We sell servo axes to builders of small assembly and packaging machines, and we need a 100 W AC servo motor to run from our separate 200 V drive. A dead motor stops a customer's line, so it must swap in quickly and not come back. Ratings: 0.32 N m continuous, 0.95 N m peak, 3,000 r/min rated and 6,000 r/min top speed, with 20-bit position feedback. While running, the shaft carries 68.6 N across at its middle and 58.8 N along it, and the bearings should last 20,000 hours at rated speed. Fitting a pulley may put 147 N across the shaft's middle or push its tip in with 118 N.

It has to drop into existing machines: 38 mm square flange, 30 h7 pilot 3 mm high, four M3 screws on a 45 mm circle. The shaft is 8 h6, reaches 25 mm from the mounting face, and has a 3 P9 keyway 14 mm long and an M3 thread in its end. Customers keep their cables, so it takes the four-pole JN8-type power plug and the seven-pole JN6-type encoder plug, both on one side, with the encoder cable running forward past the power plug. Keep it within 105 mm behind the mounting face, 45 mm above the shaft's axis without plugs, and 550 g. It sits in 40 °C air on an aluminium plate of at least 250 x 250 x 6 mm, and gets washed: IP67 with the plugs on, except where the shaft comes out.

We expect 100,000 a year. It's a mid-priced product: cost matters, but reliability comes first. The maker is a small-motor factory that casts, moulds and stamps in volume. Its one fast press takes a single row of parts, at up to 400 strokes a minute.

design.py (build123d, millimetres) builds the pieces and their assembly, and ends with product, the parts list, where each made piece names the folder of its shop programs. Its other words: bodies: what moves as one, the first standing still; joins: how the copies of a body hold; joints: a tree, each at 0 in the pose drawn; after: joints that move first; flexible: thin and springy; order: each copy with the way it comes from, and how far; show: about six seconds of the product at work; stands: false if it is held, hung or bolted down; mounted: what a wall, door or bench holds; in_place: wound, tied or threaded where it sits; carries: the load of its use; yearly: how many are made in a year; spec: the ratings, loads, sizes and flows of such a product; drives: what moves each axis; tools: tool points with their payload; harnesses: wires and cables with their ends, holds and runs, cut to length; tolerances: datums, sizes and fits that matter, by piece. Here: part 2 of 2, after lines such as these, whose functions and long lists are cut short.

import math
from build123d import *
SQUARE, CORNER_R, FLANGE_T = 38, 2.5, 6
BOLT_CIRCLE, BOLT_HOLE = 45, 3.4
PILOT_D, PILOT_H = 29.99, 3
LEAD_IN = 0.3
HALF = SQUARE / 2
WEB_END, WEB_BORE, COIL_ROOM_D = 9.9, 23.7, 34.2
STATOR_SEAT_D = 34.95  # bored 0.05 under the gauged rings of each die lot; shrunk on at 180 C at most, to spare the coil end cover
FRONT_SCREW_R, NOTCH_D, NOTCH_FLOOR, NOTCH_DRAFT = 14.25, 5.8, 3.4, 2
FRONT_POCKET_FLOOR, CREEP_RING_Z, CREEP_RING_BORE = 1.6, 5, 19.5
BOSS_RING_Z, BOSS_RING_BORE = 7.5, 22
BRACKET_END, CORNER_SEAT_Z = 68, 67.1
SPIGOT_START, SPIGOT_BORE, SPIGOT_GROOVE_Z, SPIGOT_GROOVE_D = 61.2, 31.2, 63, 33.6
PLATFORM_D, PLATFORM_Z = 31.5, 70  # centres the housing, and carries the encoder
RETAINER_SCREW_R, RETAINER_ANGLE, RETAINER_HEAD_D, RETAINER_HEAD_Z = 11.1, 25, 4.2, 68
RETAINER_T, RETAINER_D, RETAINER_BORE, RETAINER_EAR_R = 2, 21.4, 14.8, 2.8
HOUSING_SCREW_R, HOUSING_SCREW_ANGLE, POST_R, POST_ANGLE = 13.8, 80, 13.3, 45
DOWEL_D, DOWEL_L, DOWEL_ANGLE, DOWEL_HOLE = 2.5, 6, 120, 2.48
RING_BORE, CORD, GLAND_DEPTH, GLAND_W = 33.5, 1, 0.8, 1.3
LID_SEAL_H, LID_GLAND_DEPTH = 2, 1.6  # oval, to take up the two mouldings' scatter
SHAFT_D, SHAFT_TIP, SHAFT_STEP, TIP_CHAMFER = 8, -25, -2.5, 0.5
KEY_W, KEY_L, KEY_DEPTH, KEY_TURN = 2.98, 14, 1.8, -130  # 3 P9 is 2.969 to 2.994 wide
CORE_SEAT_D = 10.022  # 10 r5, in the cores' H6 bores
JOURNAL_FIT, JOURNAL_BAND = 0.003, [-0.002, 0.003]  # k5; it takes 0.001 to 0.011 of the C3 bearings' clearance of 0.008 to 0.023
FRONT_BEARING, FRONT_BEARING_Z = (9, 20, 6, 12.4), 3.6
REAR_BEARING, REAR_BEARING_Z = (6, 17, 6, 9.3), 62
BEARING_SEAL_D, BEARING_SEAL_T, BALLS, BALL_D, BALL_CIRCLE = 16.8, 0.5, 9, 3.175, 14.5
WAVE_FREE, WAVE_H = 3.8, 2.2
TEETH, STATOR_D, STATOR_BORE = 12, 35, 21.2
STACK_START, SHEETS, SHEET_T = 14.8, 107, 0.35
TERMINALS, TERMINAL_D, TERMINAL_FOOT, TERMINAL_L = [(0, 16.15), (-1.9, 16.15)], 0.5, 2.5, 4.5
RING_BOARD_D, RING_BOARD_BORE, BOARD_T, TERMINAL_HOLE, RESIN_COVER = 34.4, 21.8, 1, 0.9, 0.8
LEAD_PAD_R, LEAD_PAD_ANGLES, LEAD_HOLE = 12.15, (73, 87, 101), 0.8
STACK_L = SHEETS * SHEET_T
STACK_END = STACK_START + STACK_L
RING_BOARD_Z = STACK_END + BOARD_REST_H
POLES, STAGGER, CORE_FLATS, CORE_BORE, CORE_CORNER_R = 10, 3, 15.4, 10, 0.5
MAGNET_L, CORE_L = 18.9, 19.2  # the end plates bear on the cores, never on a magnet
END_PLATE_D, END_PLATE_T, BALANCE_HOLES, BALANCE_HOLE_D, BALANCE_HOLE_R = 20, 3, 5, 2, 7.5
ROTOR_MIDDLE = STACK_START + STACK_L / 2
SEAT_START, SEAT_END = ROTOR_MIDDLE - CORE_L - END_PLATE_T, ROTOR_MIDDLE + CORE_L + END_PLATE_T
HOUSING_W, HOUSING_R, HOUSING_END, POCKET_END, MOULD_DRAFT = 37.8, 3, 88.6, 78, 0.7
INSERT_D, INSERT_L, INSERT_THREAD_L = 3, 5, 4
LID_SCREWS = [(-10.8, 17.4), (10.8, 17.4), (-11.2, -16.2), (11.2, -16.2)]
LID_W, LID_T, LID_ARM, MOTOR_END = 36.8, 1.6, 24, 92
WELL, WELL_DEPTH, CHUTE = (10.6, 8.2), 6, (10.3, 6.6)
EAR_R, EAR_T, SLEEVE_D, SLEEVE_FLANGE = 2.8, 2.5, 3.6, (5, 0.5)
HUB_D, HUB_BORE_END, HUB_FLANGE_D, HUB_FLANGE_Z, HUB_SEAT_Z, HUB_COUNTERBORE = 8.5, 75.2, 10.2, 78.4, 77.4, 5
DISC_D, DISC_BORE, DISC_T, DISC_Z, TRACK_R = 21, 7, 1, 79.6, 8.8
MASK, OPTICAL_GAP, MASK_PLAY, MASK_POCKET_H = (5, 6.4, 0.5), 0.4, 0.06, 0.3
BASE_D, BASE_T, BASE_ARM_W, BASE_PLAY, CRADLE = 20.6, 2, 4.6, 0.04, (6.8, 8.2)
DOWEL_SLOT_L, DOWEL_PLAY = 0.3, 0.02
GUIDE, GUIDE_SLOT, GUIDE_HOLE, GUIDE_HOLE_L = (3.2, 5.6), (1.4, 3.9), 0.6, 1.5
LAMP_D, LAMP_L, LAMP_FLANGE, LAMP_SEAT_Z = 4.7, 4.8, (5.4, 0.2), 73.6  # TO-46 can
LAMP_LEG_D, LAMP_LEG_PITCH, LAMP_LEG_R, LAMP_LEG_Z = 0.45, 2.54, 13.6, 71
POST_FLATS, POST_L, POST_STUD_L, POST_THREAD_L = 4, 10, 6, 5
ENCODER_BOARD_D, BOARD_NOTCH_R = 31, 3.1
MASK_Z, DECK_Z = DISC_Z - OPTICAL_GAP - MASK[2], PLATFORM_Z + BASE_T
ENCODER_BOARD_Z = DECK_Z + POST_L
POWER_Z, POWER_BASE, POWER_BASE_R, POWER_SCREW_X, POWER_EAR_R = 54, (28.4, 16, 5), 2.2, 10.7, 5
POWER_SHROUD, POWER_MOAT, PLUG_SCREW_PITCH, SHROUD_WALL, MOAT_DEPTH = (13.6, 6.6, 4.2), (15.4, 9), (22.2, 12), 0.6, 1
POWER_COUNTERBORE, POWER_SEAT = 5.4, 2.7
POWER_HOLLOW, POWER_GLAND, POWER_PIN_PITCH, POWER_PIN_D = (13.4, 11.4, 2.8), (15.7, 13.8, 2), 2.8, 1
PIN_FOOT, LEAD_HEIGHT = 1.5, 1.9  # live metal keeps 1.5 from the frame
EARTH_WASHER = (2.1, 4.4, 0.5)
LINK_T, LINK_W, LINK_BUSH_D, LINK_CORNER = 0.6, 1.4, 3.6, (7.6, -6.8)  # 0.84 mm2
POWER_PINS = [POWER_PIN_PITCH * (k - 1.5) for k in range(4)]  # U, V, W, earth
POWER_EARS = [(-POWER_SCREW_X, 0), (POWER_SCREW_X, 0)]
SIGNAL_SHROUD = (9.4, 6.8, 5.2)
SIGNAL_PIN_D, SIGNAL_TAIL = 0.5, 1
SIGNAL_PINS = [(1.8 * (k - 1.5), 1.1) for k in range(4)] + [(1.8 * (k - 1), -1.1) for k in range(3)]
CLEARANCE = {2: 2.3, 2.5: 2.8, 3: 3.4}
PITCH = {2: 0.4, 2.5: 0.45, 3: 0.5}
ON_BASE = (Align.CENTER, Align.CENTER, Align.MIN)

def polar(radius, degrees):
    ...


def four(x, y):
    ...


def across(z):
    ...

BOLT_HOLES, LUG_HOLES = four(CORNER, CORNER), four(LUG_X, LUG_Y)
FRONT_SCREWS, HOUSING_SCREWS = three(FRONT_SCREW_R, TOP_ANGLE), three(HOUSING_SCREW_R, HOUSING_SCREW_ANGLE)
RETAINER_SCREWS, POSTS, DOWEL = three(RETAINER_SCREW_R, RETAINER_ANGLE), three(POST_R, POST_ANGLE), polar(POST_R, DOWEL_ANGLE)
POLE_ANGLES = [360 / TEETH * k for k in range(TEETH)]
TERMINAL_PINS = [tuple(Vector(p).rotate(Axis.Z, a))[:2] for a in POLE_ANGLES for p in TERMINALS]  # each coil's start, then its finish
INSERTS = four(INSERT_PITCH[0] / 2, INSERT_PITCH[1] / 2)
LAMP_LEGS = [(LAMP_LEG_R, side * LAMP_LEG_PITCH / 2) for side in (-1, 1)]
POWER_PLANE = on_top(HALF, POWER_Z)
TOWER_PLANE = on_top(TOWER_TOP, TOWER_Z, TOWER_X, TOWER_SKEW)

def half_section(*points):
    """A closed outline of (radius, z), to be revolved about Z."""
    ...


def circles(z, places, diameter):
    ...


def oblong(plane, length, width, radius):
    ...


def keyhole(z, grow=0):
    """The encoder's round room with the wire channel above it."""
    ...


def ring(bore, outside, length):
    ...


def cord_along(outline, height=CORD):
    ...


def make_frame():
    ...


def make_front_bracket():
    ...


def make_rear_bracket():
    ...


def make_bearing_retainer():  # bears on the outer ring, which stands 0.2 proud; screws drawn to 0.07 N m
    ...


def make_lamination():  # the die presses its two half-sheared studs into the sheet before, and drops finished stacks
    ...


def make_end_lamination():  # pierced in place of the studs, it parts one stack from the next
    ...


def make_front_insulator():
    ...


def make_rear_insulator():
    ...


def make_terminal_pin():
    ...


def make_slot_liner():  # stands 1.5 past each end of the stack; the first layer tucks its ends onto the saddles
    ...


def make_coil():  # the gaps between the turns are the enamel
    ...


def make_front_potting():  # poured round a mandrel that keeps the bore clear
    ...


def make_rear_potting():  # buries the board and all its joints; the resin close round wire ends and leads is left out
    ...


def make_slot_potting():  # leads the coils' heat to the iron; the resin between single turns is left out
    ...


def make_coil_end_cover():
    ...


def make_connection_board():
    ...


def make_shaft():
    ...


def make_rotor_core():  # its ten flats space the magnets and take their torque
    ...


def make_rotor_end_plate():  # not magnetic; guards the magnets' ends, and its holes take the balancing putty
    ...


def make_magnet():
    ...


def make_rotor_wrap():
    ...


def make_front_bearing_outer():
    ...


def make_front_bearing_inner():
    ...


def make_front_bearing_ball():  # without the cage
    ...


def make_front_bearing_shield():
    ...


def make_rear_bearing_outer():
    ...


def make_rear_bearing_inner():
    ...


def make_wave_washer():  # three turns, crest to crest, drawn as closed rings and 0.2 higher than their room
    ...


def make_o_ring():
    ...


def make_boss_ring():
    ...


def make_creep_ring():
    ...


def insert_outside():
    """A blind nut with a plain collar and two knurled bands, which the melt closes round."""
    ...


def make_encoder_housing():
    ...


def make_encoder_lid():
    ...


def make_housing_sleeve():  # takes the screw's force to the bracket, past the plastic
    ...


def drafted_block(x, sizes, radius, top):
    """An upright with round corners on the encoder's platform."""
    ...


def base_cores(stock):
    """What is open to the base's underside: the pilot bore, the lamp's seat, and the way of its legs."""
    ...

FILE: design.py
def base_with(stock):
    """The encoder base, with that much left to machine in its pilot bore and its dowel slot."""
    with BuildPart() as base:
        with BuildSketch(across(PLATFORM_Z)):
            Circle(BASE_D / 2)
            for count, angle in ((3, POST_ANGLE), (1, DOWEL_ANGLE)):
                with PolarLocations(POST_R / 2, count, angle):
                    SlotCenterToCenter(POST_R, BASE_ARM_W)
        extrude(amount=BASE_T)
        # the cradle aims the lamp and holds the mask in a pocket; the guide leads the lamp's legs to their holes in the board
        add(drafted_block(TRACK_R, CRADLE, 1, MASK_Z + MASK_POCKET_H))
        add(drafted_block(LAMP_LEG_R, GUIDE, 0.8, ENCODER_BOARD_Z - LEAD_IN))
        add(drafted_block(TRACK_R + CRADLE[0] / 2, GUIDE, 0.8, MASK_Z))
        with Locations((TRACK_R, 0, MASK_Z)):
            Box(MASK[0] + MASK_PLAY, MASK[1] + MASK_PLAY, MASK_POCKET_H, align=ON_BASE, mode=Mode.SUBTRACT)
        add(base_cores(stock), mode=Mode.SUBTRACT)
        extrude(circles(PLATFORM_Z, POSTS, CLEARANCE[2]), BASE_T, mode=Mode.SUBTRACT)
        with BuildSketch(across(PLATFORM_Z)):
            with PolarLocations(POST_R, 1, DOWEL_ANGLE):
                SlotCenterToCenter(DOWEL_SLOT_L, DOWEL_D + DOWEL_PLAY - 2 * stock)
        extrude(amount=BASE_T, mode=Mode.SUBTRACT)
    return base.part


def make_encoder_base():  # lies on the bracket's metal, centred by its neck and clocked by the dowel
    return base_with(0)


def make_dowel():
    with BuildPart() as dowel:
        Cylinder(DOWEL_D / 2, DOWEL_L, align=ON_BASE)
        chamfer(dowel.edges().filter_by(GeomType.CIRCLE), DOWEL_D / 10)
    return dowel.part


def make_board_post():  # screws the base down, carries the board, and earths the cable's screen
    with BuildPart() as post:
        with BuildSketch():
            RegularPolygon(POST_FLATS / 2, 6, major_radius=False, rotation=30)
        extrude(amount=POST_L)
        extrude(circles(0, [(0, 0)], 2), -POST_STUD_L)
        chamfer(post.edges().sort_by(Axis.Z)[0], 0.24)
        extrude(circles(POST_L, [(0, 0)], 2), -POST_THREAD_L, mode=Mode.SUBTRACT)
    return post.part


def make_disc_hub():
    nose, top, bore_r, spigot_r = REAR_BEARING_Z + REAR_BEARING[2], DISC_Z + DISC_T, REAR_BEARING[0] / 2, DISC_BORE / 2 - 0.05
    with BuildPart() as hub:
        revolve(half_section(
            (bore_r + LEAD_IN, nose), (HUB_D / 2 - LEAD_IN, nose), (HUB_D / 2, nose + LEAD_IN), (HUB_D / 2, HUB_FLANGE_Z),
            (HUB_FLANGE_D / 2, HUB_FLANGE_Z), (HUB_FLANGE_D / 2, DISC_Z), (spigot_r, DISC_Z), (spigot_r, top - LEAD_IN),
            (spigot_r - LEAD_IN, top), (HUB_COUNTERBORE / 2, top), (HUB_COUNTERBORE / 2, HUB_SEAT_Z), (CLEARANCE[2.5] / 2, HUB_SEAT_Z),
            (CLEARANCE[2.5] / 2, HUB_BORE_END), (bore_r, HUB_BORE_END), (bore_r, nose + LEAD_IN)), Axis.Z)
    return hub.part


def make_code_disc():
    return ring(DISC_BORE, DISC_D, DISC_T)


def make_slit_mask():
    with BuildPart() as mask:
        Box(*MASK, align=ON_BASE)
    return mask.part


def make_emitter():  # its legs are formed, 1.8 mm clear of the can, to pass round the disc's rim to the board
    foot, tip = LAMP_SEAT_Z - LAMP_FLANGE[1], ENCODER_BOARD_Z + BOARD_T + 0.8
    with BuildPart() as lamp:
        extrude(circles(LAMP_SEAT_Z, [(TRACK_R, 0)], LAMP_D), LAMP_L)
        fillet(lamp.edges().sort_by(Axis.Z)[-1], LAMP_D / 4)
        extrude(circles(foot, [(TRACK_R, 0)], LAMP_FLANGE[0]), LAMP_FLANGE[1])
        for x, y in LAMP_LEGS:
            with BuildLine() as leg:
                FilletPolyline((TRACK_R, y, foot), (TRACK_R, y, LAMP_LEG_Z), (x, y, LAMP_LEG_Z), (x, y, tip), radius=0.6)
            sweep(circles(foot, [(TRACK_R, y)], LAMP_LEG_D), leg.wire())
    return lamp.part


def make_encoder_board():
    with BuildPart() as board:
        Cylinder(ENCODER_BOARD_D / 2, BOARD_T, align=ON_BASE)
        extrude(circles(0, POSTS, 2.2), BOARD_T, mode=Mode.SUBTRACT)
        extrude(circles(0, LAMP_LEGS, LEAD_HOLE), BOARD_T, mode=Mode.SUBTRACT)
        # notches pass the housing's ears and the driver for its screws
        with BuildSketch():
            with PolarLocations(HOUSING_SCREW_R + BOARD_NOTCH_R, 3, HOUSING_SCREW_ANGLE):
                SlotCenterToCenter(2 * BOARD_NOTCH_R, 2 * BOARD_NOTCH_R)
        extrude(amount=BOARD_T, mode=Mode.SUBTRACT)
    return board.part


def make_lid_seal():
    return cord_along(keyhole(0, CORD / 2 + 0.05), LID_SEAL_H)


# ---------------------------------------------------------------- sockets

def shroud(sizes, foot, top):
    """A socket's thin wall round its pins, with a key rib inside the rear wall."""
    length, width, _ = sizes
    with BuildPart() as wall:
        extrude(oblong(across(foot), length, width, 0.6), top - foot)
        extrude(oblong(across(foot), length - 2 * SHROUD_WALL, width - 2 * SHROUD_WALL, 0.2), top - foot, mode=Mode.SUBTRACT)
        with Locations((0, width / 2 - SHROUD_WALL, foot)):
            Box(0.8, 1, top - foot - 0.5, align=ON_BASE)
    return wall.part


def make_power_socket():
    length, width, high = POWER_BASE
    with BuildPart() as socket:
        with BuildSketch():
            RectangleRounded(length, width, POWER_BASE_R)
            with Locations(*POWER_EARS):
                Circle(POWER_EAR_R)
        extrude(amount=high)
        fillet(socket.edges().group_by(Axis.Z)[-1], 0.3)
        extrude(oblong(across(high), *POWER_MOAT, 1), -MOAT_DEPTH, mode=Mode.SUBTRACT)
        add(shroud(POWER_SHROUD, high - MOAT_DEPTH, high + POWER_SHROUD[2]))
        extrude(circles(0, POWER_EARS, LINK_BUSH_D), high, mode=Mode.SUBTRACT)
        extrude(circles(POWER_SEAT, POWER_EARS, POWER_COUNTERBORE), high, mode=Mode.SUBTRACT)
        # the plug's screws, either way round
        extrude(circles(high, four(PLUG_SCREW_PITCH[0] / 2, PLUG_SCREW_PITCH[1] / 2), 2), -3.5, mode=Mode.SUBTRACT)
        # underside: room for the leads' slack, and the seal's groove inside the two ears
        extrude(oblong(Plane.XY, *POWER_HOLLOW[:2], 1), POWER_HOLLOW[2], mode=Mode.SUBTRACT)
        with BuildSketch():
            RectangleRounded(POWER_GLAND[0] + GLAND_W, POWER_GLAND[1] + GLAND_W, POWER_GLAND[2] + GLAND_W / 2)
            RectangleRounded(POWER_GLAND[0] - GLAND_W, POWER_GLAND[1] - GLAND_W, POWER_GLAND[2] - GLAND_W / 2, mode=Mode.SUBTRACT)
        extrude(amount=GLAND_DEPTH, mode=Mode.SUBTRACT)
        extrude(circles(0, [(x, 0) for x in POWER_PINS], POWER_PIN_D), high, mode=Mode.SUBTRACT)
        add(make_earth_link(), mode=Mode.SUBTRACT)
    return socket.part


def contact(diameter, foot, top):
    with BuildPart() as pin:
        extrude(circles(foot, [(0, 0)], diameter), top - foot)
        chamfer(pin.edges().sort_by(Axis.Z)[-1], diameter / 4)
    return pin.part


def make_phase_contact():
    return contact(POWER_PIN_D, PIN_FOOT, POWER_BASE[2] + 1.8)


def make_earth_contact():  # longer, so that it makes first
    return contact(POWER_PIN_D, PIN_FOOT, POWER_BASE[2] + 2.2)


def make_earth_link():  # moulded into the socket, it joins the earth contact to a bush in each ear, which bears on the bare frame
    left, right = POWER_EARS
    way = [(POWER_PINS[3], 0), right, LINK_CORNER, (-LINK_CORNER[0], LINK_CORNER[1]), left]
    with BuildPart() as link:
        with BuildSketch(across(PIN_FOOT)):
            for start, end in zip(way, way[1:]):
                SlotCenterPoint((Vector(start) + Vector(end)) / 2, end, LINK_W)
        extrude(amount=LINK_T)
        extrude(circles(0, POWER_EARS, LINK_BUSH_D), POWER_SEAT)
        for places, diameter in ((POWER_EARS, CLEARANCE[2]), (way[:1], POWER_PIN_D)):
            extrude(circles(0, places, diameter), POWER_SEAT, mode=Mode.SUBTRACT)
    return link.part


def make_earth_washer():  # drawn pressed flat and without its split
    return ring(*EARTH_WASHER)


def make_socket_seal():
    return cord_along(oblong(Plane.XY, *POWER_GLAND))


def make_encoder_socket():
    with BuildPart() as socket:
        extrude(oblong(across(-WELL_DEPTH), WELL[0] - 0.3, WELL[1] - 0.3, 1), WELL_DEPTH - MOAT_DEPTH)
        chamfer(socket.edges().group_by(Axis.Z)[0], LEAD_IN)
        add(shroud(SIGNAL_SHROUD, -MOAT_DEPTH, SIGNAL_SHROUD[2]))
        # the pip that marks the plug's front
        with BuildSketch(Plane.XZ.offset(SIGNAL_SHROUD[1] / 2)):
            with Locations((0, 3)):
                SlotOverall(1.6, 0.8, rotation=90)
        extrude(amount=0.2)
        extrude(circles(-WELL_DEPTH, SIGNAL_PINS, SIGNAL_PIN_D), WELL_DEPTH, mode=Mode.SUBTRACT)
    return socket.part


def make_signal_contact():
    return contact(SIGNAL_PIN_D, -WELL_DEPTH - SIGNAL_TAIL, 3)


def make_insert():
    with BuildPart() as insert:
        add(insert_outside())
        extrude(circles(0, [(0, 0)], 2), -INSERT_THREAD_L, mode=Mode.SUBTRACT)
    return insert.part


# ---------------------------------------------------------------- screws

def cap_screw(d, length, head_d, key):
    with BuildPart() as screw:
        revolve(half_section((0, -length), (0.38 * d, -length), (d / 2, 0.12 * d - length), (d / 2, 0), (head_d / 2, 0),
                             (head_d / 2, 0.9 * d), (head_d / 2 - 0.08 * d, d), (0, d)), Axis.Z)
        with BuildSketch(across(d)):
            RegularPolygon(key / 2, 6, major_radius=False)
        extrude(amount=-0.55 * d, mode=Mode.SUBTRACT)
    return screw.part


def pan_screw(d, length, head_d, head_h, tip=(0.76, 0.24)):
    with BuildPart() as screw:
        revolve(half_section((0, -length), (tip[0], -length), (d / 2, tip[1] - length), (d / 2, 0), (head_d / 2, 0),
                             (head_d / 2, head_h), (0, head_h)), Axis.Z)
        fillet(screw.edges().filter_by(GeomType.CIRCLE).sort_by(Axis.Z)[-1], 0.55 * head_h)
        with BuildSketch(across(head_h)):
            Rectangle(1.1 * d, 0.25 * d)
            Rectangle(0.25 * d, 1.1 * d)
        extrude(amount=-0.6 * head_h, mode=Mode.SUBTRACT)
    return screw.part


def make_front_screw():
    return cap_screw(3, 6, 5.5, 2.5)


def make_rear_screw():
    return cap_screw(3, 10, 5.5, 2.5)


def make_housing_screw():
    return cap_screw(2.5, 8, 4.5, 2)


def make_hub_screw():
    return cap_screw(2.5, 8, 4.5, 2)


def make_socket_screw():
    return pan_screw(2, 6, 4, 1.6)


def make_retainer_screw():
    return pan_screw(2, 8, 4, 1.6)


def make_board_screw():
    return pan_screw(2, 5, 4, 1.6)


def make_lid_screw():
    return pan_screw(2.2, 8, 4.2, 1.8, tip=(0.2, 1.76))


# ---------------------------------------------------------------- the motor lies on its side, shaft toward -y

MOTOR = Location(Plane((0, 0, HALF), x_dir=(-1, 0, 0), z_dir=(0, 1, 0)))
POWER, TOWER = MOTOR * Location(POWER_PLANE), MOTOR * Location(TOWER_PLANE)
FLIP = Rot(0, 180, 0)


def at(z, x=0, y=0, turn=0):
    return MOTOR * Pos(x, y, z) * Rot(0, 0, turn)


def point(place, x=0, y=0, z=0):
    return [round(v, 3) for v in (place * Pos(x, y, z)).position]


if __name__ == "__main__":
    lamination, end_lamination, liner, coil = make_lamination(), make_end_lamination(), make_slot_liner(), make_coil()
    front_insulator, rear_insulator, slot_potting = make_front_insulator(), make_rear_insulator(), make_slot_potting()
    core, magnet, o_ring = make_rotor_core(), make_magnet(), make_o_ring()
    ball, shield, terminal = make_front_bearing_ball(), make_front_bearing_shield(), make_terminal_pin()
    poles = [at(STACK_START, turn=angle) for angle in POLE_ANGLES]
    rows = [at(ROTOR_MIDDLE + (k - 1) * CORE_L, turn=k * STAGGER) for k in range(2)]
    assembly = Compound(children=[
        MOTOR * make_frame(),  # Frame-1
        MOTOR * make_front_bracket(),  # Front bracket-1
        MOTOR * make_rear_bracket(),  # Rear bracket-1
        at(REAR_BEARING_Z - RETAINER_T) * make_bearing_retainer(),  # Bearing retainer-1
        *[pole * Pos(0, 0, k * SHEET_T) * lamination for pole in poles for k in range(SHEETS - 1)],  # Lamination
        *[pole * Pos(0, 0, STACK_L - SHEET_T) * end_lamination for pole in poles],  # End lamination
        *[pole * FLIP * front_insulator for pole in poles],  # Front insulator
        *[pole * Pos(0, 0, STACK_L) * rear_insulator for pole in poles],  # Rear insulator
        *[at(STACK_END + TERMINAL_FOOT, x, y) * terminal for x, y in TERMINAL_PINS],  # Terminal pin
        *[pole * Pos(0, 0, STACK_L / 2) * side * liner for pole in poles for side in (Pos(), FLIP)],  # Slot liner
        *[pole * coil for pole in poles],  # Coil
        at(WEB_END) * make_coil_end_cover(),  # Coil end cover-1
        at(STACK_START) * FLIP * make_front_potting(),  # Front potting-1
        *[pole * slot_potting for pole in poles],  # Slot potting
        at(STACK_END) * make_rear_potting(),  # Rear potting-1
        at(RING_BOARD_Z) * make_connection_board(),  # Connection board-1
        at(0, turn=KEY_TURN) * make_shaft(),  # Shaft-1
        *[row * core for row in rows],  # Rotor core
        *[row * Pos(0, 0, (CORE_L - MAGNET_L) / 2) * Rot(0, 0, 360 / POLES * k) * magnet for row in rows for k in range(POLES)],  # Magnet
        *[at(z) * make_rotor_end_plate() for z in (SEAT_START, SEAT_END - END_PLATE_T)],  # Rotor end plate
        at(ROTOR_MIDDLE - (CORE_L + MAGNET_L) / 2) * make_rotor_wrap(),  # Rotor wrap-1
        at(FRONT_BEARING_Z) * make_front_bearing_outer(),  # Front bearing outer-1
        at(FRONT_BEARING_Z) * make_front_bearing_inner(),  # Front bearing inner-1
        *[at(FRONT_BEARING_Z + FRONT_BEARING[2] / 2, *polar(BALL_CIRCLE / 2, 360 / BALLS * k)) * ball for k in range(BALLS)],  # Front bearing ball
        *[at(FRONT_BEARING_Z + z) * shield for z in (BEARING_SEAL_T, FRONT_BEARING[2] - 2 * BEARING_SEAL_T)],  # Front bearing shield
        at(REAR_BEARING_Z) * make_rear_bearing_outer(),  # Rear bearing outer-1
        at(REAR_BEARING_Z) * make_rear_bearing_inner(),  # Rear bearing inner-1
        at((FRONT_POCKET_FLOOR + FRONT_BEARING_Z - WAVE_H) / 2) * make_wave_washer(),  # Wave washer-1
        *[at(z) * o_ring for z in (SPIGOT_GROOVE_Z, BRACKET_END + GLAND_DEPTH / 2)],  # O ring
        at(BOSS_RING_Z) * make_boss_ring(),  # Boss ring-1
        at(CREEP_RING_Z) * make_creep_ring(),  # Creep ring-1
        MOTOR * make_encoder_housing(),  # Encoder housing-1
        *[at(PLATFORM_Z, x, y) * make_housing_sleeve() for x, y in HOUSING_SCREWS],  # Housing sleeve
        at(DECK_Z - DOWEL_L, *DOWEL) * make_dowel(),  # Dowel-1
        MOTOR * make_encoder_base(),  # Encoder base-1
        *[at(DECK_Z, x, y, POST_ANGLE) * make_board_post() for x, y in POSTS],  # Board post
        MOTOR * make_emitter(),  # Emitter-1
        at(MASK_Z, TRACK_R) * make_slit_mask(),  # Slit mask-1
        MOTOR * make_disc_hub(),  # Disc hub-1
        at(DISC_Z) * make_code_disc(),  # Code disc-1
        at(ENCODER_BOARD_Z) * make_encoder_board(),  # Encoder board-1
        at(HOUSING_END - LID_GLAND_DEPTH / 2) * make_lid_seal(),  # Lid seal-1
        MOTOR * make_encoder_lid(),  # Encoder lid-1
        TOWER * make_encoder_socket(),  # Encoder socket-1
        *[TOWER * Pos(x, y) * make_signal_contact() for x, y in SIGNAL_PINS],  # Signal contact
        *[TOWER * Pos(x, y) * make_insert() for x, y in INSERTS],  # Insert
        POWER * make_power_socket(),  # Power socket-1
        *[POWER * Pos(x, 0) * make_phase_contact() for x in POWER_PINS[:3]],  # Phase contact
        POWER * Pos(POWER_PINS[3], 0) * make_earth_contact(),  # Earth contact-1
        POWER * make_earth_link(),  # Earth link-1
        *[POWER * Pos(x, y, POWER_SEAT) * make_earth_washer() for x, y in POWER_EARS],  # Earth washer
        POWER * Pos(0, 0, GLAND_DEPTH / 2) * make_socket_seal(),  # Socket seal-1
        *[POWER * Pos(x, y, POWER_SEAT + EARTH_WASHER[2]) * make_socket_screw() for x, y in POWER_EARS],  # Socket screw
        *[at(NOTCH_FLOOR, x, y) * FLIP * make_front_screw() for x, y in FRONT_SCREWS],  # Front screw
        *[at(CORNER_SEAT_Z, x, y) * make_rear_screw() for x, y in LUG_HOLES],  # Rear screw
        *[at(RETAINER_HEAD_Z, x, y) * make_retainer_screw() for x, y in RETAINER_SCREWS],  # Retainer screw
        *[at(PLATFORM_Z + EAR_T + SLEEVE_FLANGE[1], x, y) * make_housing_screw() for x, y in HOUSING_SCREWS],  # Housing screw
        at(HUB_SEAT_Z) * make_hub_screw(),  # Hub screw-1
        *[at(ENCODER_BOARD_Z + BOARD_T, x, y) * make_board_screw() for x, y in POSTS],  # Board screw
        *[at(HOUSING_END + LID_T, x, y) * make_lid_screw() for x, y in LID_SCREWS],  # Lid screw
    ])


# ---------------------------------------------------------------- joins and order of assembly

FRONT, REAR, UP, DOWN = [0, -1, 0], [0, 1, 0], [0, 0, 1], [0, 0, -1]
POWER_UNIT = "JN8-type power receptacle, 4 contacts, 250 V 5 A, with earth bushes and latching crimp contacts"
SIGNAL_UNIT = "JN6-type signal receptacle, 7 contacts, 30 V 1 A, with crimped leads"
FRONT_BEARING_UNIT = "ball bearing 699-2RZ/C3 9x20x6"
REAR_BEARING_UNIT = "ball bearing 606-2RZ/C3 6x17x6"
RESIN = "filled two-part epoxy potting resin, 155 C"


def copies(name, count, first=1):
    return [f"{name}-{first + k}" for k in range(count)]


def put(names, way, travel):
    return {"put": [names] if isinstance(names, str) else names, "from": way, "travel": travel}


def fit(diameter, z, band):
    return {"at": [diameter / 2, 0, z], "size": band}


def outward(degrees):
    x, y = polar(1, degrees)
    return [round(-x, 4), 0, round(y, 4)]


def stack(k):
    return [*copies("Lamination", SHEETS - 1, k * (SHEETS - 1) + 1), f"End lamination-{k + 1}"]


def pole_joins(k):
    """One pole: an interlocked stack with its two insulators, whose coil binds the liners and ends on two pins."""
    sheets, after, pins = stack(k), stack((k + 1) % TEETH), copies("Terminal pin", 2, 2 * k + 1)
    front, rear = f"Front insulator-{k + 1}", f"Rear insulator-{k + 1}"
    return [*[[a, b, "press"] for a, b in zip(sheets, sheets[1:])],
            # the frame is shrunk on the whole ring, 0.05 tight, and the resin keys into the weld notches; only the bond is listed
            [sheets[0], "Frame-1", "glue"], [sheets[-1], "Frame-1", "glue"],
            [sheets[SHEETS // 2], after[SHEETS // 2], "weld"],
            [front, sheets[0], "press"], [rear, sheets[-1], "press"], [front, "Front potting-1", "glue"], [rear, "Rear potting-1", "glue"],
            *[[pin, other, how] for pin in pins for other, how in ((rear, "press"), (f"Coil-{k + 1}", "solder"), ("Connection board-1", "solder"))]]


def pole_steps(k):
    *rest, first = stack(k)
    return {"group": f"pole {k + 1}", "steps": [
        # each of these steps is a stroke of the die, which stacks the sheets under its blanking punch
        {"group": f"stack {k + 1}", "steps": [{"put": [first]}, *[put(sheet, FRONT, 2) for sheet in reversed(rest)]]},
        {"put": [f"@stack {k + 1}"]}, put(f"Front insulator-{k + 1}", FRONT, 6), put(f"Rear insulator-{k + 1}", REAR, 6),
        put(copies("Terminal pin", 2, 2 * k + 1), REAR, 6),
        put(f"Slot liner-{2 * k + 1}", outward(POLE_ANGLES[k]), 6), put(f"Slot liner-{2 * k + 2}", outward(POLE_ANGLES[k] + 180), 6),
        {"put": [f"Coil-{k + 1}"], "in_place": "wound"}]}


# Supply: the separate drive feeds U, V and W (200 V, 1.1 A rms, 4.7 A peak) through the power socket and the "Phases" harness to the
# connection board and its twelve coils in star, 5.2 ohms a phase. Earth reaches the frame through the socket's link and both its screws.
# The drive also feeds 5 V, about 0.1 A, through the encoder socket and the "Encoder" harness to the encoder board, which lights the emitter
# and answers on the pair PS and PSN. Fuses, stop circuit, dynamic brake and overload trip are the drive's.
PHASES = {"U": "red", "V": "white", "W": "black"}
# the phase leads leave the resin at the board's notch, and their slack lies in one loop round the contacts under the socket
PHASE_WAY = [(2.2, 20.4, 50), (3.8, 20.2, 49.3), (5.4, 20.1, 50.6), (5.7, 20, 53), (5.4, 19.4, 56), (4, 18, 58.5), (3.1, 15.8, 60), (2, 14.1, 62.4)]
# JN6 encoder pin order: 1 screen, 3 0 V, 4 data minus, 6 5 V, 7 data plus; the places below count from 0
SIGNALS = {"+5V": (5, "red", 0.1), "GND": (2, "black", 0.1), "PS": (6, "blue", 0.03), "PSN": (3, "violet", 0.03), "FG": (0, "green", 0)}

product = {
    "name": "AC servo motor, 100 W, 38 mm flange",
    "yearly": 100000,
    "pieces": {
        "Frame": {"folder": "frame", "material": "aluminium A380", "finish": "aluminium"},
        "Front bracket": {"folder": "front_bracket", "material": "aluminium A380", "finish": "aluminium"},
        "Rear bracket": {"folder": "rear_bracket", "material": "aluminium A380", "finish": "aluminium"},
        "Bearing retainer": {"folder": "bearing_retainer", "material": "steel DC01", "finish": "zinc steel"},
        "Lamination": {"folder": "lamination", "material": "electrical steel M270-35A", "finish": "steel"},
        "End lamination": {"folder": "end_lamination", "material": "electrical steel M270-35A", "finish": "steel"},
        "Front insulator": {"folder": "front_insulator", "material": "PBT-GF30 V0", "finish": "#e8e4d6 plastic"},
        "Rear insulator": {"folder": "rear_insulator", "material": "PBT-GF30 V0", "finish": "#e8e4d6 plastic"},
        "Slot liner": {"folder": "slot_liner", "material": "PET", "finish": "#f0e6c0 plastic"},  # motor-grade slot film, IEC 60674-3-2
        # solderable enamelled winding wire, IEC 60317-51, class 180, 0.3 grade 2; only its copper is drawn
        "Coil": {"folder": "coil", "material": "copper", "finish": "copper", "flexible": True},
        "Coil end cover": {"folder": "coil_end_cover", "material": "PET", "finish": "#f0e6c0 plastic"},
        "Connection board": {"folder": "connection_board", "material": "FR4"},
        "Shaft": {"folder": "shaft", "material": "steel C45", "finish": "steel"},
        "Rotor core": {"folder": "rotor_core", "material": "sintered steel", "finish": "steel"},  # copper steel FC-0208-60
        "Rotor end plate": {"folder": "rotor_end_plate", "material": "brass C260", "finish": "brass"},
        "Encoder housing": {"folder": "encoder_housing", "material": "PA6-GF30", "finish": "black plastic"},
        "Encoder lid": {"folder": "encoder_lid", "material": "PA6-GF30", "finish": "black plastic"},
        "Encoder base": {"folder": "encoder_base", "material": "PPS-GF40", "finish": "#4a3a2c plastic"},
        "Disc hub": {"folder": "disc_hub", "material": "aluminium 6061-T6", "finish": "aluminium"},
        "Encoder board": {"folder": "encoder_board", "material": "FR4"},
        "Lid seal": {"folder": "lid_seal", "material": "rubber NBR", "finish": "black rubber"},
        "Socket seal": {"folder": "socket_seal", "material": "silicone", "finish": "#b5482e rubber"},
        "Terminal pin": {"bought": "bobbin terminal pin 0.5 x 4.5, barbed, tinned", "material": "phosphor bronze", "finish": "tin", "grams": 0.008},
        "Front potting": {"bought": RESIN, "material": "epoxy", "finish": "#8a6a30 plastic", "grams": 1.4},
        "Slot potting": {"bought": RESIN, "material": "epoxy", "finish": "#8a6a30 plastic", "grams": 0.3},
        "Rear potting": {"bought": RESIN, "material": "epoxy", "finish": "#8a6a30 plastic", "grams": 2},
        "Magnet": {"bought": "NdFeB loaf magnet N45SH 18.9 x 4.8 x 2.5, nickel plated", "material": "NdFeB", "finish": "nickel", "grams": 1.4},
        "Rotor wrap": {"bought": "aramid tape 0.1, wetted with epoxy", "material": "aramid fabric", "finish": "#c9a832 plastic", "grams": 0.3},
        "Front bearing outer": {"bought": FRONT_BEARING_UNIT, "material": "bearing steel 100Cr6", "finish": "steel", "grams": 4},
        "Front bearing ball": {"bought": FRONT_BEARING_UNIT, "material": "bearing steel 100Cr6", "finish": "steel", "grams": 0.13},
        "Front bearing inner": {"bought": FRONT_BEARING_UNIT, "material": "bearing steel 100Cr6", "finish": "steel", "grams": 2.4},
        "Front bearing shield": {"bought": FRONT_BEARING_UNIT, "material": "steel", "finish": "black rubber", "grams": 0.2},
        "Rear bearing outer": {"bought": REAR_BEARING_UNIT, "material": "bearing steel 100Cr6", "finish": "steel", "grams": 4.4},
        "Rear bearing inner": {"bought": REAR_BEARING_UNIT, "material": "bearing steel 100Cr6", "finish": "steel", "grams": 1.6},
        "Wave washer": {"bought": f"crest-to-crest wave washer 17 x 19.7 x 0.3, three turns, {WAVE_FREE} free, 16 N/mm",
                        "material": "spring steel", "finish": "blackened steel", "grams": 0.55, "flexible": True},
        "O ring": {"bought": f"ORING {RING_BORE}x{CORD}"},
        "Boss ring": {"bought": f"ORING {BOSS_RING_BORE}x{CORD}"},
        "Creep ring": {"bought": f"ORING {CREEP_RING_BORE}x{CORD}"},
        "Emitter": {"bought": "collimated infrared encoder LED 850 nm 50 mA, TO-46 lens can, 4 mm beam within 2 degrees, formed legs",
                    "material": "steel", "finish": "nickel", "grams": 0.3},
        "Slit mask": {"bought": "chromed glass slit mask 5 x 6.4 x 0.5", "material": "glass", "finish": "clear", "grams": 0.04},
        "Code disc": {"bought": "chromed glass code disc 21 x 7 x 1, 512 lines", "material": "glass", "finish": "clear", "grams": 0.8},
        "Dowel": {"bought": f"ISO2338 {DOWEL_D}x{DOWEL_L}"},
        "Board post": {"bought": "hexagon spacer M2 x 10, male-female", "material": "brass", "finish": "nickel", "grams": 1.2,
                       "threads": [{"male": True, "d": 2, "pitch": PITCH[2], "from": [0, 0, 0], "to": [0, 0, -POST_STUD_L]},
                                   {"male": False, "d": 2, "pitch": PITCH[2], "from": [0, 0, POST_L], "to": [0, 0, POST_L - POST_THREAD_L]}]},
        "Housing sleeve": {"bought": "flanged compression limiter 2.8 x 3.6 x 3, knurled", "material": "steel", "finish": "zinc steel", "grams": 0.13},
        "Encoder socket": {"bought": SIGNAL_UNIT, "material": "PBT-GF30 V0", "finish": "black plastic", "grams": 0.9},
        "Signal contact": {"bought": SIGNAL_UNIT, "material": "brass", "finish": "gold", "grams": 0.02},
        "Power socket": {"bought": POWER_UNIT, "material": "PBT-GF30 V0", "finish": "black plastic", "grams": 2.6},
        "Phase contact": {"bought": POWER_UNIT, "material": "brass", "finish": "tin", "grams": 0.037},
        "Earth contact": {"bought": POWER_UNIT, "material": "brass", "finish": "tin", "grams": 0.05},
        "Earth link": {"bought": POWER_UNIT, "material": "brass", "finish": "tin", "grams": 0.5},
        "Insert": {"bought": "blind mould-in insert M2, 3 x 5, knurled", "material": "brass", "finish": "brass", "grams": 0.16,
                   "threads": [{"male": False, "d": 2, "pitch": PITCH[2], "from": [0, 0, 0], "to": [0, 0, -INSERT_THREAD_L]}]},
        "Front screw": {"bought": "ISO4762 M3x6", "finish": "blackened steel"},
        "Rear screw": {"bought": "ISO4762 M3x10", "finish": "blackened steel"},
        "Housing screw": {"bought": "ISO4762 M2.5x8"},
        "Hub screw": {"bought": "ISO4762 M2.5x8"},
        "Socket screw": {"bought": "ISO7045 M2x6", "finish": "nickel"},
        "Earth washer": {"bought": "spring lock washer DIN 127 B, 2.1 x 4.4 x 0.5", "material": "spring steel", "finish": "zinc steel",
                         "grams": 0.04},
        "Retainer screw": {"bought": "ISO7045 M2x8"},
        "Board screw": {"bought": "ISO7045 M2x5"},
        "Lid screw": {"bought": "TAPPING 2.2x8", "finish": "nickel"},
    },

    "bodies": {
        "stator": ["Frame-1"],
        "rotor": ["Shaft-1", *copies("Rotor core", 2), *copies("Magnet", 2 * POLES), "Rotor wrap-1", "Front bearing inner-1",
                  *copies("Front bearing ball", BALLS), *copies("Rotor end plate", 2), "Rear bearing inner-1",
                  "Disc hub-1", "Code disc-1", "Hub screw-1"],
    },
    "joins": [
        *[join for k in range(TEETH) for join in pole_joins(k)],
        ["Front potting-1", "Frame-1", "glue"], ["Rear potting-1", "Frame-1", "glue"],
        ["Coil end cover-1", "Front potting-1", "glue"], ["Connection board-1", "Rear potting-1", "glue"],
        *[[name, "Shaft-1", "press"] for name in (*copies("Rotor core", 2), *copies("Rotor end plate", 2))],
        ["Front bearing inner-1", "Shaft-1", "press"], ["Rear bearing inner-1", "Shaft-1", "press"],
        *[[f"Magnet-{k + 1}", f"Rotor core-{k // POLES + 1}", "glue"] for k in range(2 * POLES)],
        *[["Rotor wrap-1", name, "glue"] for name in copies("Magnet", 2 * POLES)],
        ["Code disc-1", "Disc hub-1", "glue"], ["Emitter-1", "Encoder base-1", "glue"], ["Slit mask-1", "Encoder base-1", "glue"],
        ["Emitter-1", "Encoder board-1", "solder"], ["Encoder socket-1", "Encoder housing-1", "glue"],
        *[["Encoder housing-1", name, "overmould"] for name in copies("Insert", 4)],
        *[[name, "Encoder housing-1", "press"] for name in copies("Housing sleeve", 3)], ["Dowel-1", "Rear bracket-1", "press"],
        # thread-locking compound; on the front screws it also seals their through holes
        ["Hub screw-1", "Shaft-1", "glue"],
        *[[screw, "Frame-1", "glue"] for screw in (*copies("Front screw", 3), *copies("Rear screw", 4), *copies("Socket screw", 2))],
        *[[screw, "Rear bracket-1", "glue"] for screw in (*copies("Housing screw", 3), *copies("Board post", 3))],
        *[[screw, post, "glue"] for screw, post in zip(copies("Board screw", 3), copies("Board post", 3))],
        *[[screw, "Bearing retainer-1", "glue"] for screw in copies("Retainer screw", 3)],
    ],
    "joints": [{"name": "shaft", "type": "hinge", "on": "stator", "moves": "rotor", "at": [0, 0, HALF], "axis": FRONT}],
    "drives": [{"joint": "shaft", "by": ["Coil-1", "Magnet-1"], "rated": 0.32, "peak": 0.95, "speed": 36000, "brake": False}],
    "tools": [{"on": "Shaft-1", "at": [0, SHAFT_TIP / 2, HALF], "payload_kg": 7}],
    "order": [
        *[pole_steps(k) for k in range(TEETH)],
        {"group": "wound stator", "steps": [
            {"put": ["@pole 1"]}, *[put(f"@pole {k + 1}", REAR, 50) for k in range(1, TEETH)], put("Connection board-1", REAR, 10)]},
        {"group": "rotor", "steps": [
            {"put": ["Shaft-1"]}, put("Rotor end plate-1", REAR, 65), put("Rotor core-1", REAR, 62), put("Rotor core-2", REAR, 45),
            *[put(f"Magnet-{k + 1}", outward(360 / POLES * k + k // POLES * STAGGER), 8) for k in range(2 * POLES)],
            put("Rotor end plate-2", REAR, 25), {"put": ["Rotor wrap-1"], "in_place": "wound"},
            put(["Front bearing inner-1", "Front bearing outer-1", *copies("Front bearing ball", BALLS), *copies("Front bearing shield", 2)],
                FRONT, 38),
            put("Bearing retainer-1", REAR, 18), put(["Rear bearing inner-1", "Rear bearing outer-1"], REAR, 16),
            {"group": "rear bracket", "steps": [{"put": ["Rear bracket-1"]}, put("Dowel-1", REAR, 8), put("O ring-1", FRONT, 8)]},
            put("@rear bracket", REAR, 16), put(copies("Retainer screw", 3), REAR, 16)]},
        {"group": "front bracket", "steps": [
            {"put": ["Front bracket-1"]}, put("Boss ring-1", REAR, 10), put("Wave washer-1", REAR, 12), put("Creep ring-1", REAR, 10)]},
        {"group": "power socket", "steps": [
            {"put": ["Power socket-1", *copies("Phase contact", 3), "Earth contact-1", "Earth link-1"]}, put("Socket seal-1", DOWN, 6)]},
        {"group": "encoder housing", "steps": [
            # the housing is moulded round its inserts
            {"put": copies("Insert", 4)}, put("Encoder housing-1", DOWN, 8), put(copies("Housing sleeve", 3), REAR, 22),
            put(["Encoder socket-1", *copies("Signal contact", len(SIGNAL_PINS))], UP, 14), put("O ring-2", FRONT, 6)]},
        {"group": "lamp unit", "steps": [{"put": ["Encoder base-1"]}, put("Emitter-1", FRONT, 16), put("Slit mask-1", REAR, 8)]},
        {"put": ["Frame-1"]}, put("Coil end cover-1", REAR, 60), put("@wound stator", REAR, 60),
        # the phase leads, soldered to the board before, are drawn out through the window, which is plugged for one fill under vacuum
        {"put": ["Front potting-1", *copies("Slot potting", TEETH), "Rear potting-1"], "in_place": "poured"},
        # the leads' crimped contacts latch into the socket from below while it is tipped up
        put("@power socket", UP, 15), put(copies("Earth washer", 2), UP, 10), put(copies("Socket screw", 2), UP, 15),
        put("@rotor", REAR, 95), put(copies("Rear screw", 4), REAR, 16),
        put("@front bracket", FRONT, 40), put(copies("Front screw", 3), FRONT, 16),
        # the encoder is built and tried in the open; its housing goes on afterwards, and comes off without upsetting it
        put("@lamp unit", REAR, 15), put(copies("Board post", 3), REAR, 20), put("Disc hub-1", REAR, 18), put("Hub screw-1", REAR, 18),
        # the disc is centred on the turning shaft before its glue is cured; the pole angle is then stored on the board
        put("Code disc-1", REAR, 8), put("Encoder board-1", REAR, 8), put(copies("Board screw", 3), REAR, 10),
        put("@encoder housing", REAR, 25), put(copies("Housing screw", 3), REAR, 28),
        put("Lid seal-1", REAR, 6), put("Encoder lid-1", REAR, 10), put(copies("Lid screw", 4), REAR, 14),
    ],
    "harnesses": [
        {"name": "Phases", "after": "Connection board-1",
         "ends": {"socket": {"on": "Power socket-1", "by": "lead", "at": point(POWER, POWER_PINS[1], -POWER_PIN_D / 2, LEAD_HEIGHT), "out": FRONT,
                             "pins": {phase: point(POWER, x, -POWER_PIN_D / 2, LEAD_HEIGHT) for phase, x in zip(PHASES, POWER_PINS)},
                             "after": "@power socket"},
                  "ring": {"board": "Connection board-1", "ref": "J1", "out": REAR}},
         "runs": [{"via": ["socket", 30, *[point(MOTOR, *bend) for bend in PHASE_WAY], "ring"], "dressed": True}],
         "wires": [[phase, f"socket.{phase}", f"ring.{k + 1}", f"AWG26 PTFE {colour}", 1.1] for k, (phase, colour) in enumerate(PHASES.items())]},
        {"name": "Encoder", "after": "Housing screw-3",
         "ends": {"socket": {"on": "Encoder socket-1", "by": "lead", "at": point(TOWER, 0, 0, -WELL_DEPTH - SIGNAL_TAIL), "out": DOWN,
                             "pins": {net: point(TOWER, *SIGNAL_PINS[pin], -WELL_DEPTH - SIGNAL_TAIL) for net, (pin, _, _) in SIGNALS.items()}},
                  "board": {"board": "Encoder board-1", "ref": "J1"}},
         "runs": [{"via": ["socket", 21, point(MOTOR, 0, 16, 84), "board"], "cover": "twisted"}],
         "wires": [[net, f"socket.{net}", f"board.{k + 1}", f"AWG30 PTFE {colour}", amps]
                   for k, (net, (_, colour, amps)) in enumerate(SIGNALS.items())]},
    ],
    "show": [{"move": {"shaft": 180}, "seconds": 1}, {"move": {"shaft": 90}, "seconds": 0.7}, {"move": {"shaft": 270}, "seconds": 0.8},
             {"move": {"shaft": 1350}, "seconds": 2.5, "steady": True}, {"move": {"shaft": 1080}, "seconds": 1}],
    "carries": [{"on": ["Shaft-1"], "newtons": 68.6}],
    "stands": False,
    "mounted": ["Frame-1"],
    "tolerances": {
        "Shaft": {"features": [fit(SHAFT_D, SHAFT_STEP - 3, "h6"), fit(CORE_SEAT_D, ROTOR_MIDDLE, "js5"),
                               fit(FRONT_BEARING[0] + JOURNAL_FIT, FRONT_BEARING_Z + FRONT_BEARING[2] / 2, JOURNAL_BAND),
                               fit(REAR_BEARING[0] + JOURNAL_FIT, REAR_BEARING_Z + REAR_BEARING[2] / 2, JOURNAL_BAND)]},
        "Rotor core": {"features": [fit(CORE_BORE, CORE_L / 2, "H6")]},
        "Frame": {"features": [fit(STATOR_SEAT_D, ROTOR_MIDDLE, "H7")]},
        "Front bracket": {"features": [fit(PILOT_D, -PILOT_H / 2, "js7")]},
    },
    "spec": {
        "size": [SQUARE, MOTOR_END - SHAFT_TIP, None], "grams": 470, "volts": 200, "watts": 100,
        "ip": 67,  # with both plugs on, and not at the shaft's exit
        "mates": [["Frame-1", f"PCD {BOLT_CIRCLE}"], ["Shaft-1", "M3"]],
        "loads": [{"on": "Shaft-1", "newtons": 147, "way": DOWN, "at": [0, SHAFT_TIP / 2, HALF]},
                  {"on": "Shaft-1", "newtons": 118, "way": REAR, "at": [0, SHAFT_TIP, HALF]},
                  {"joint": "shaft", "newton_metres": 0.95}],
    },
}
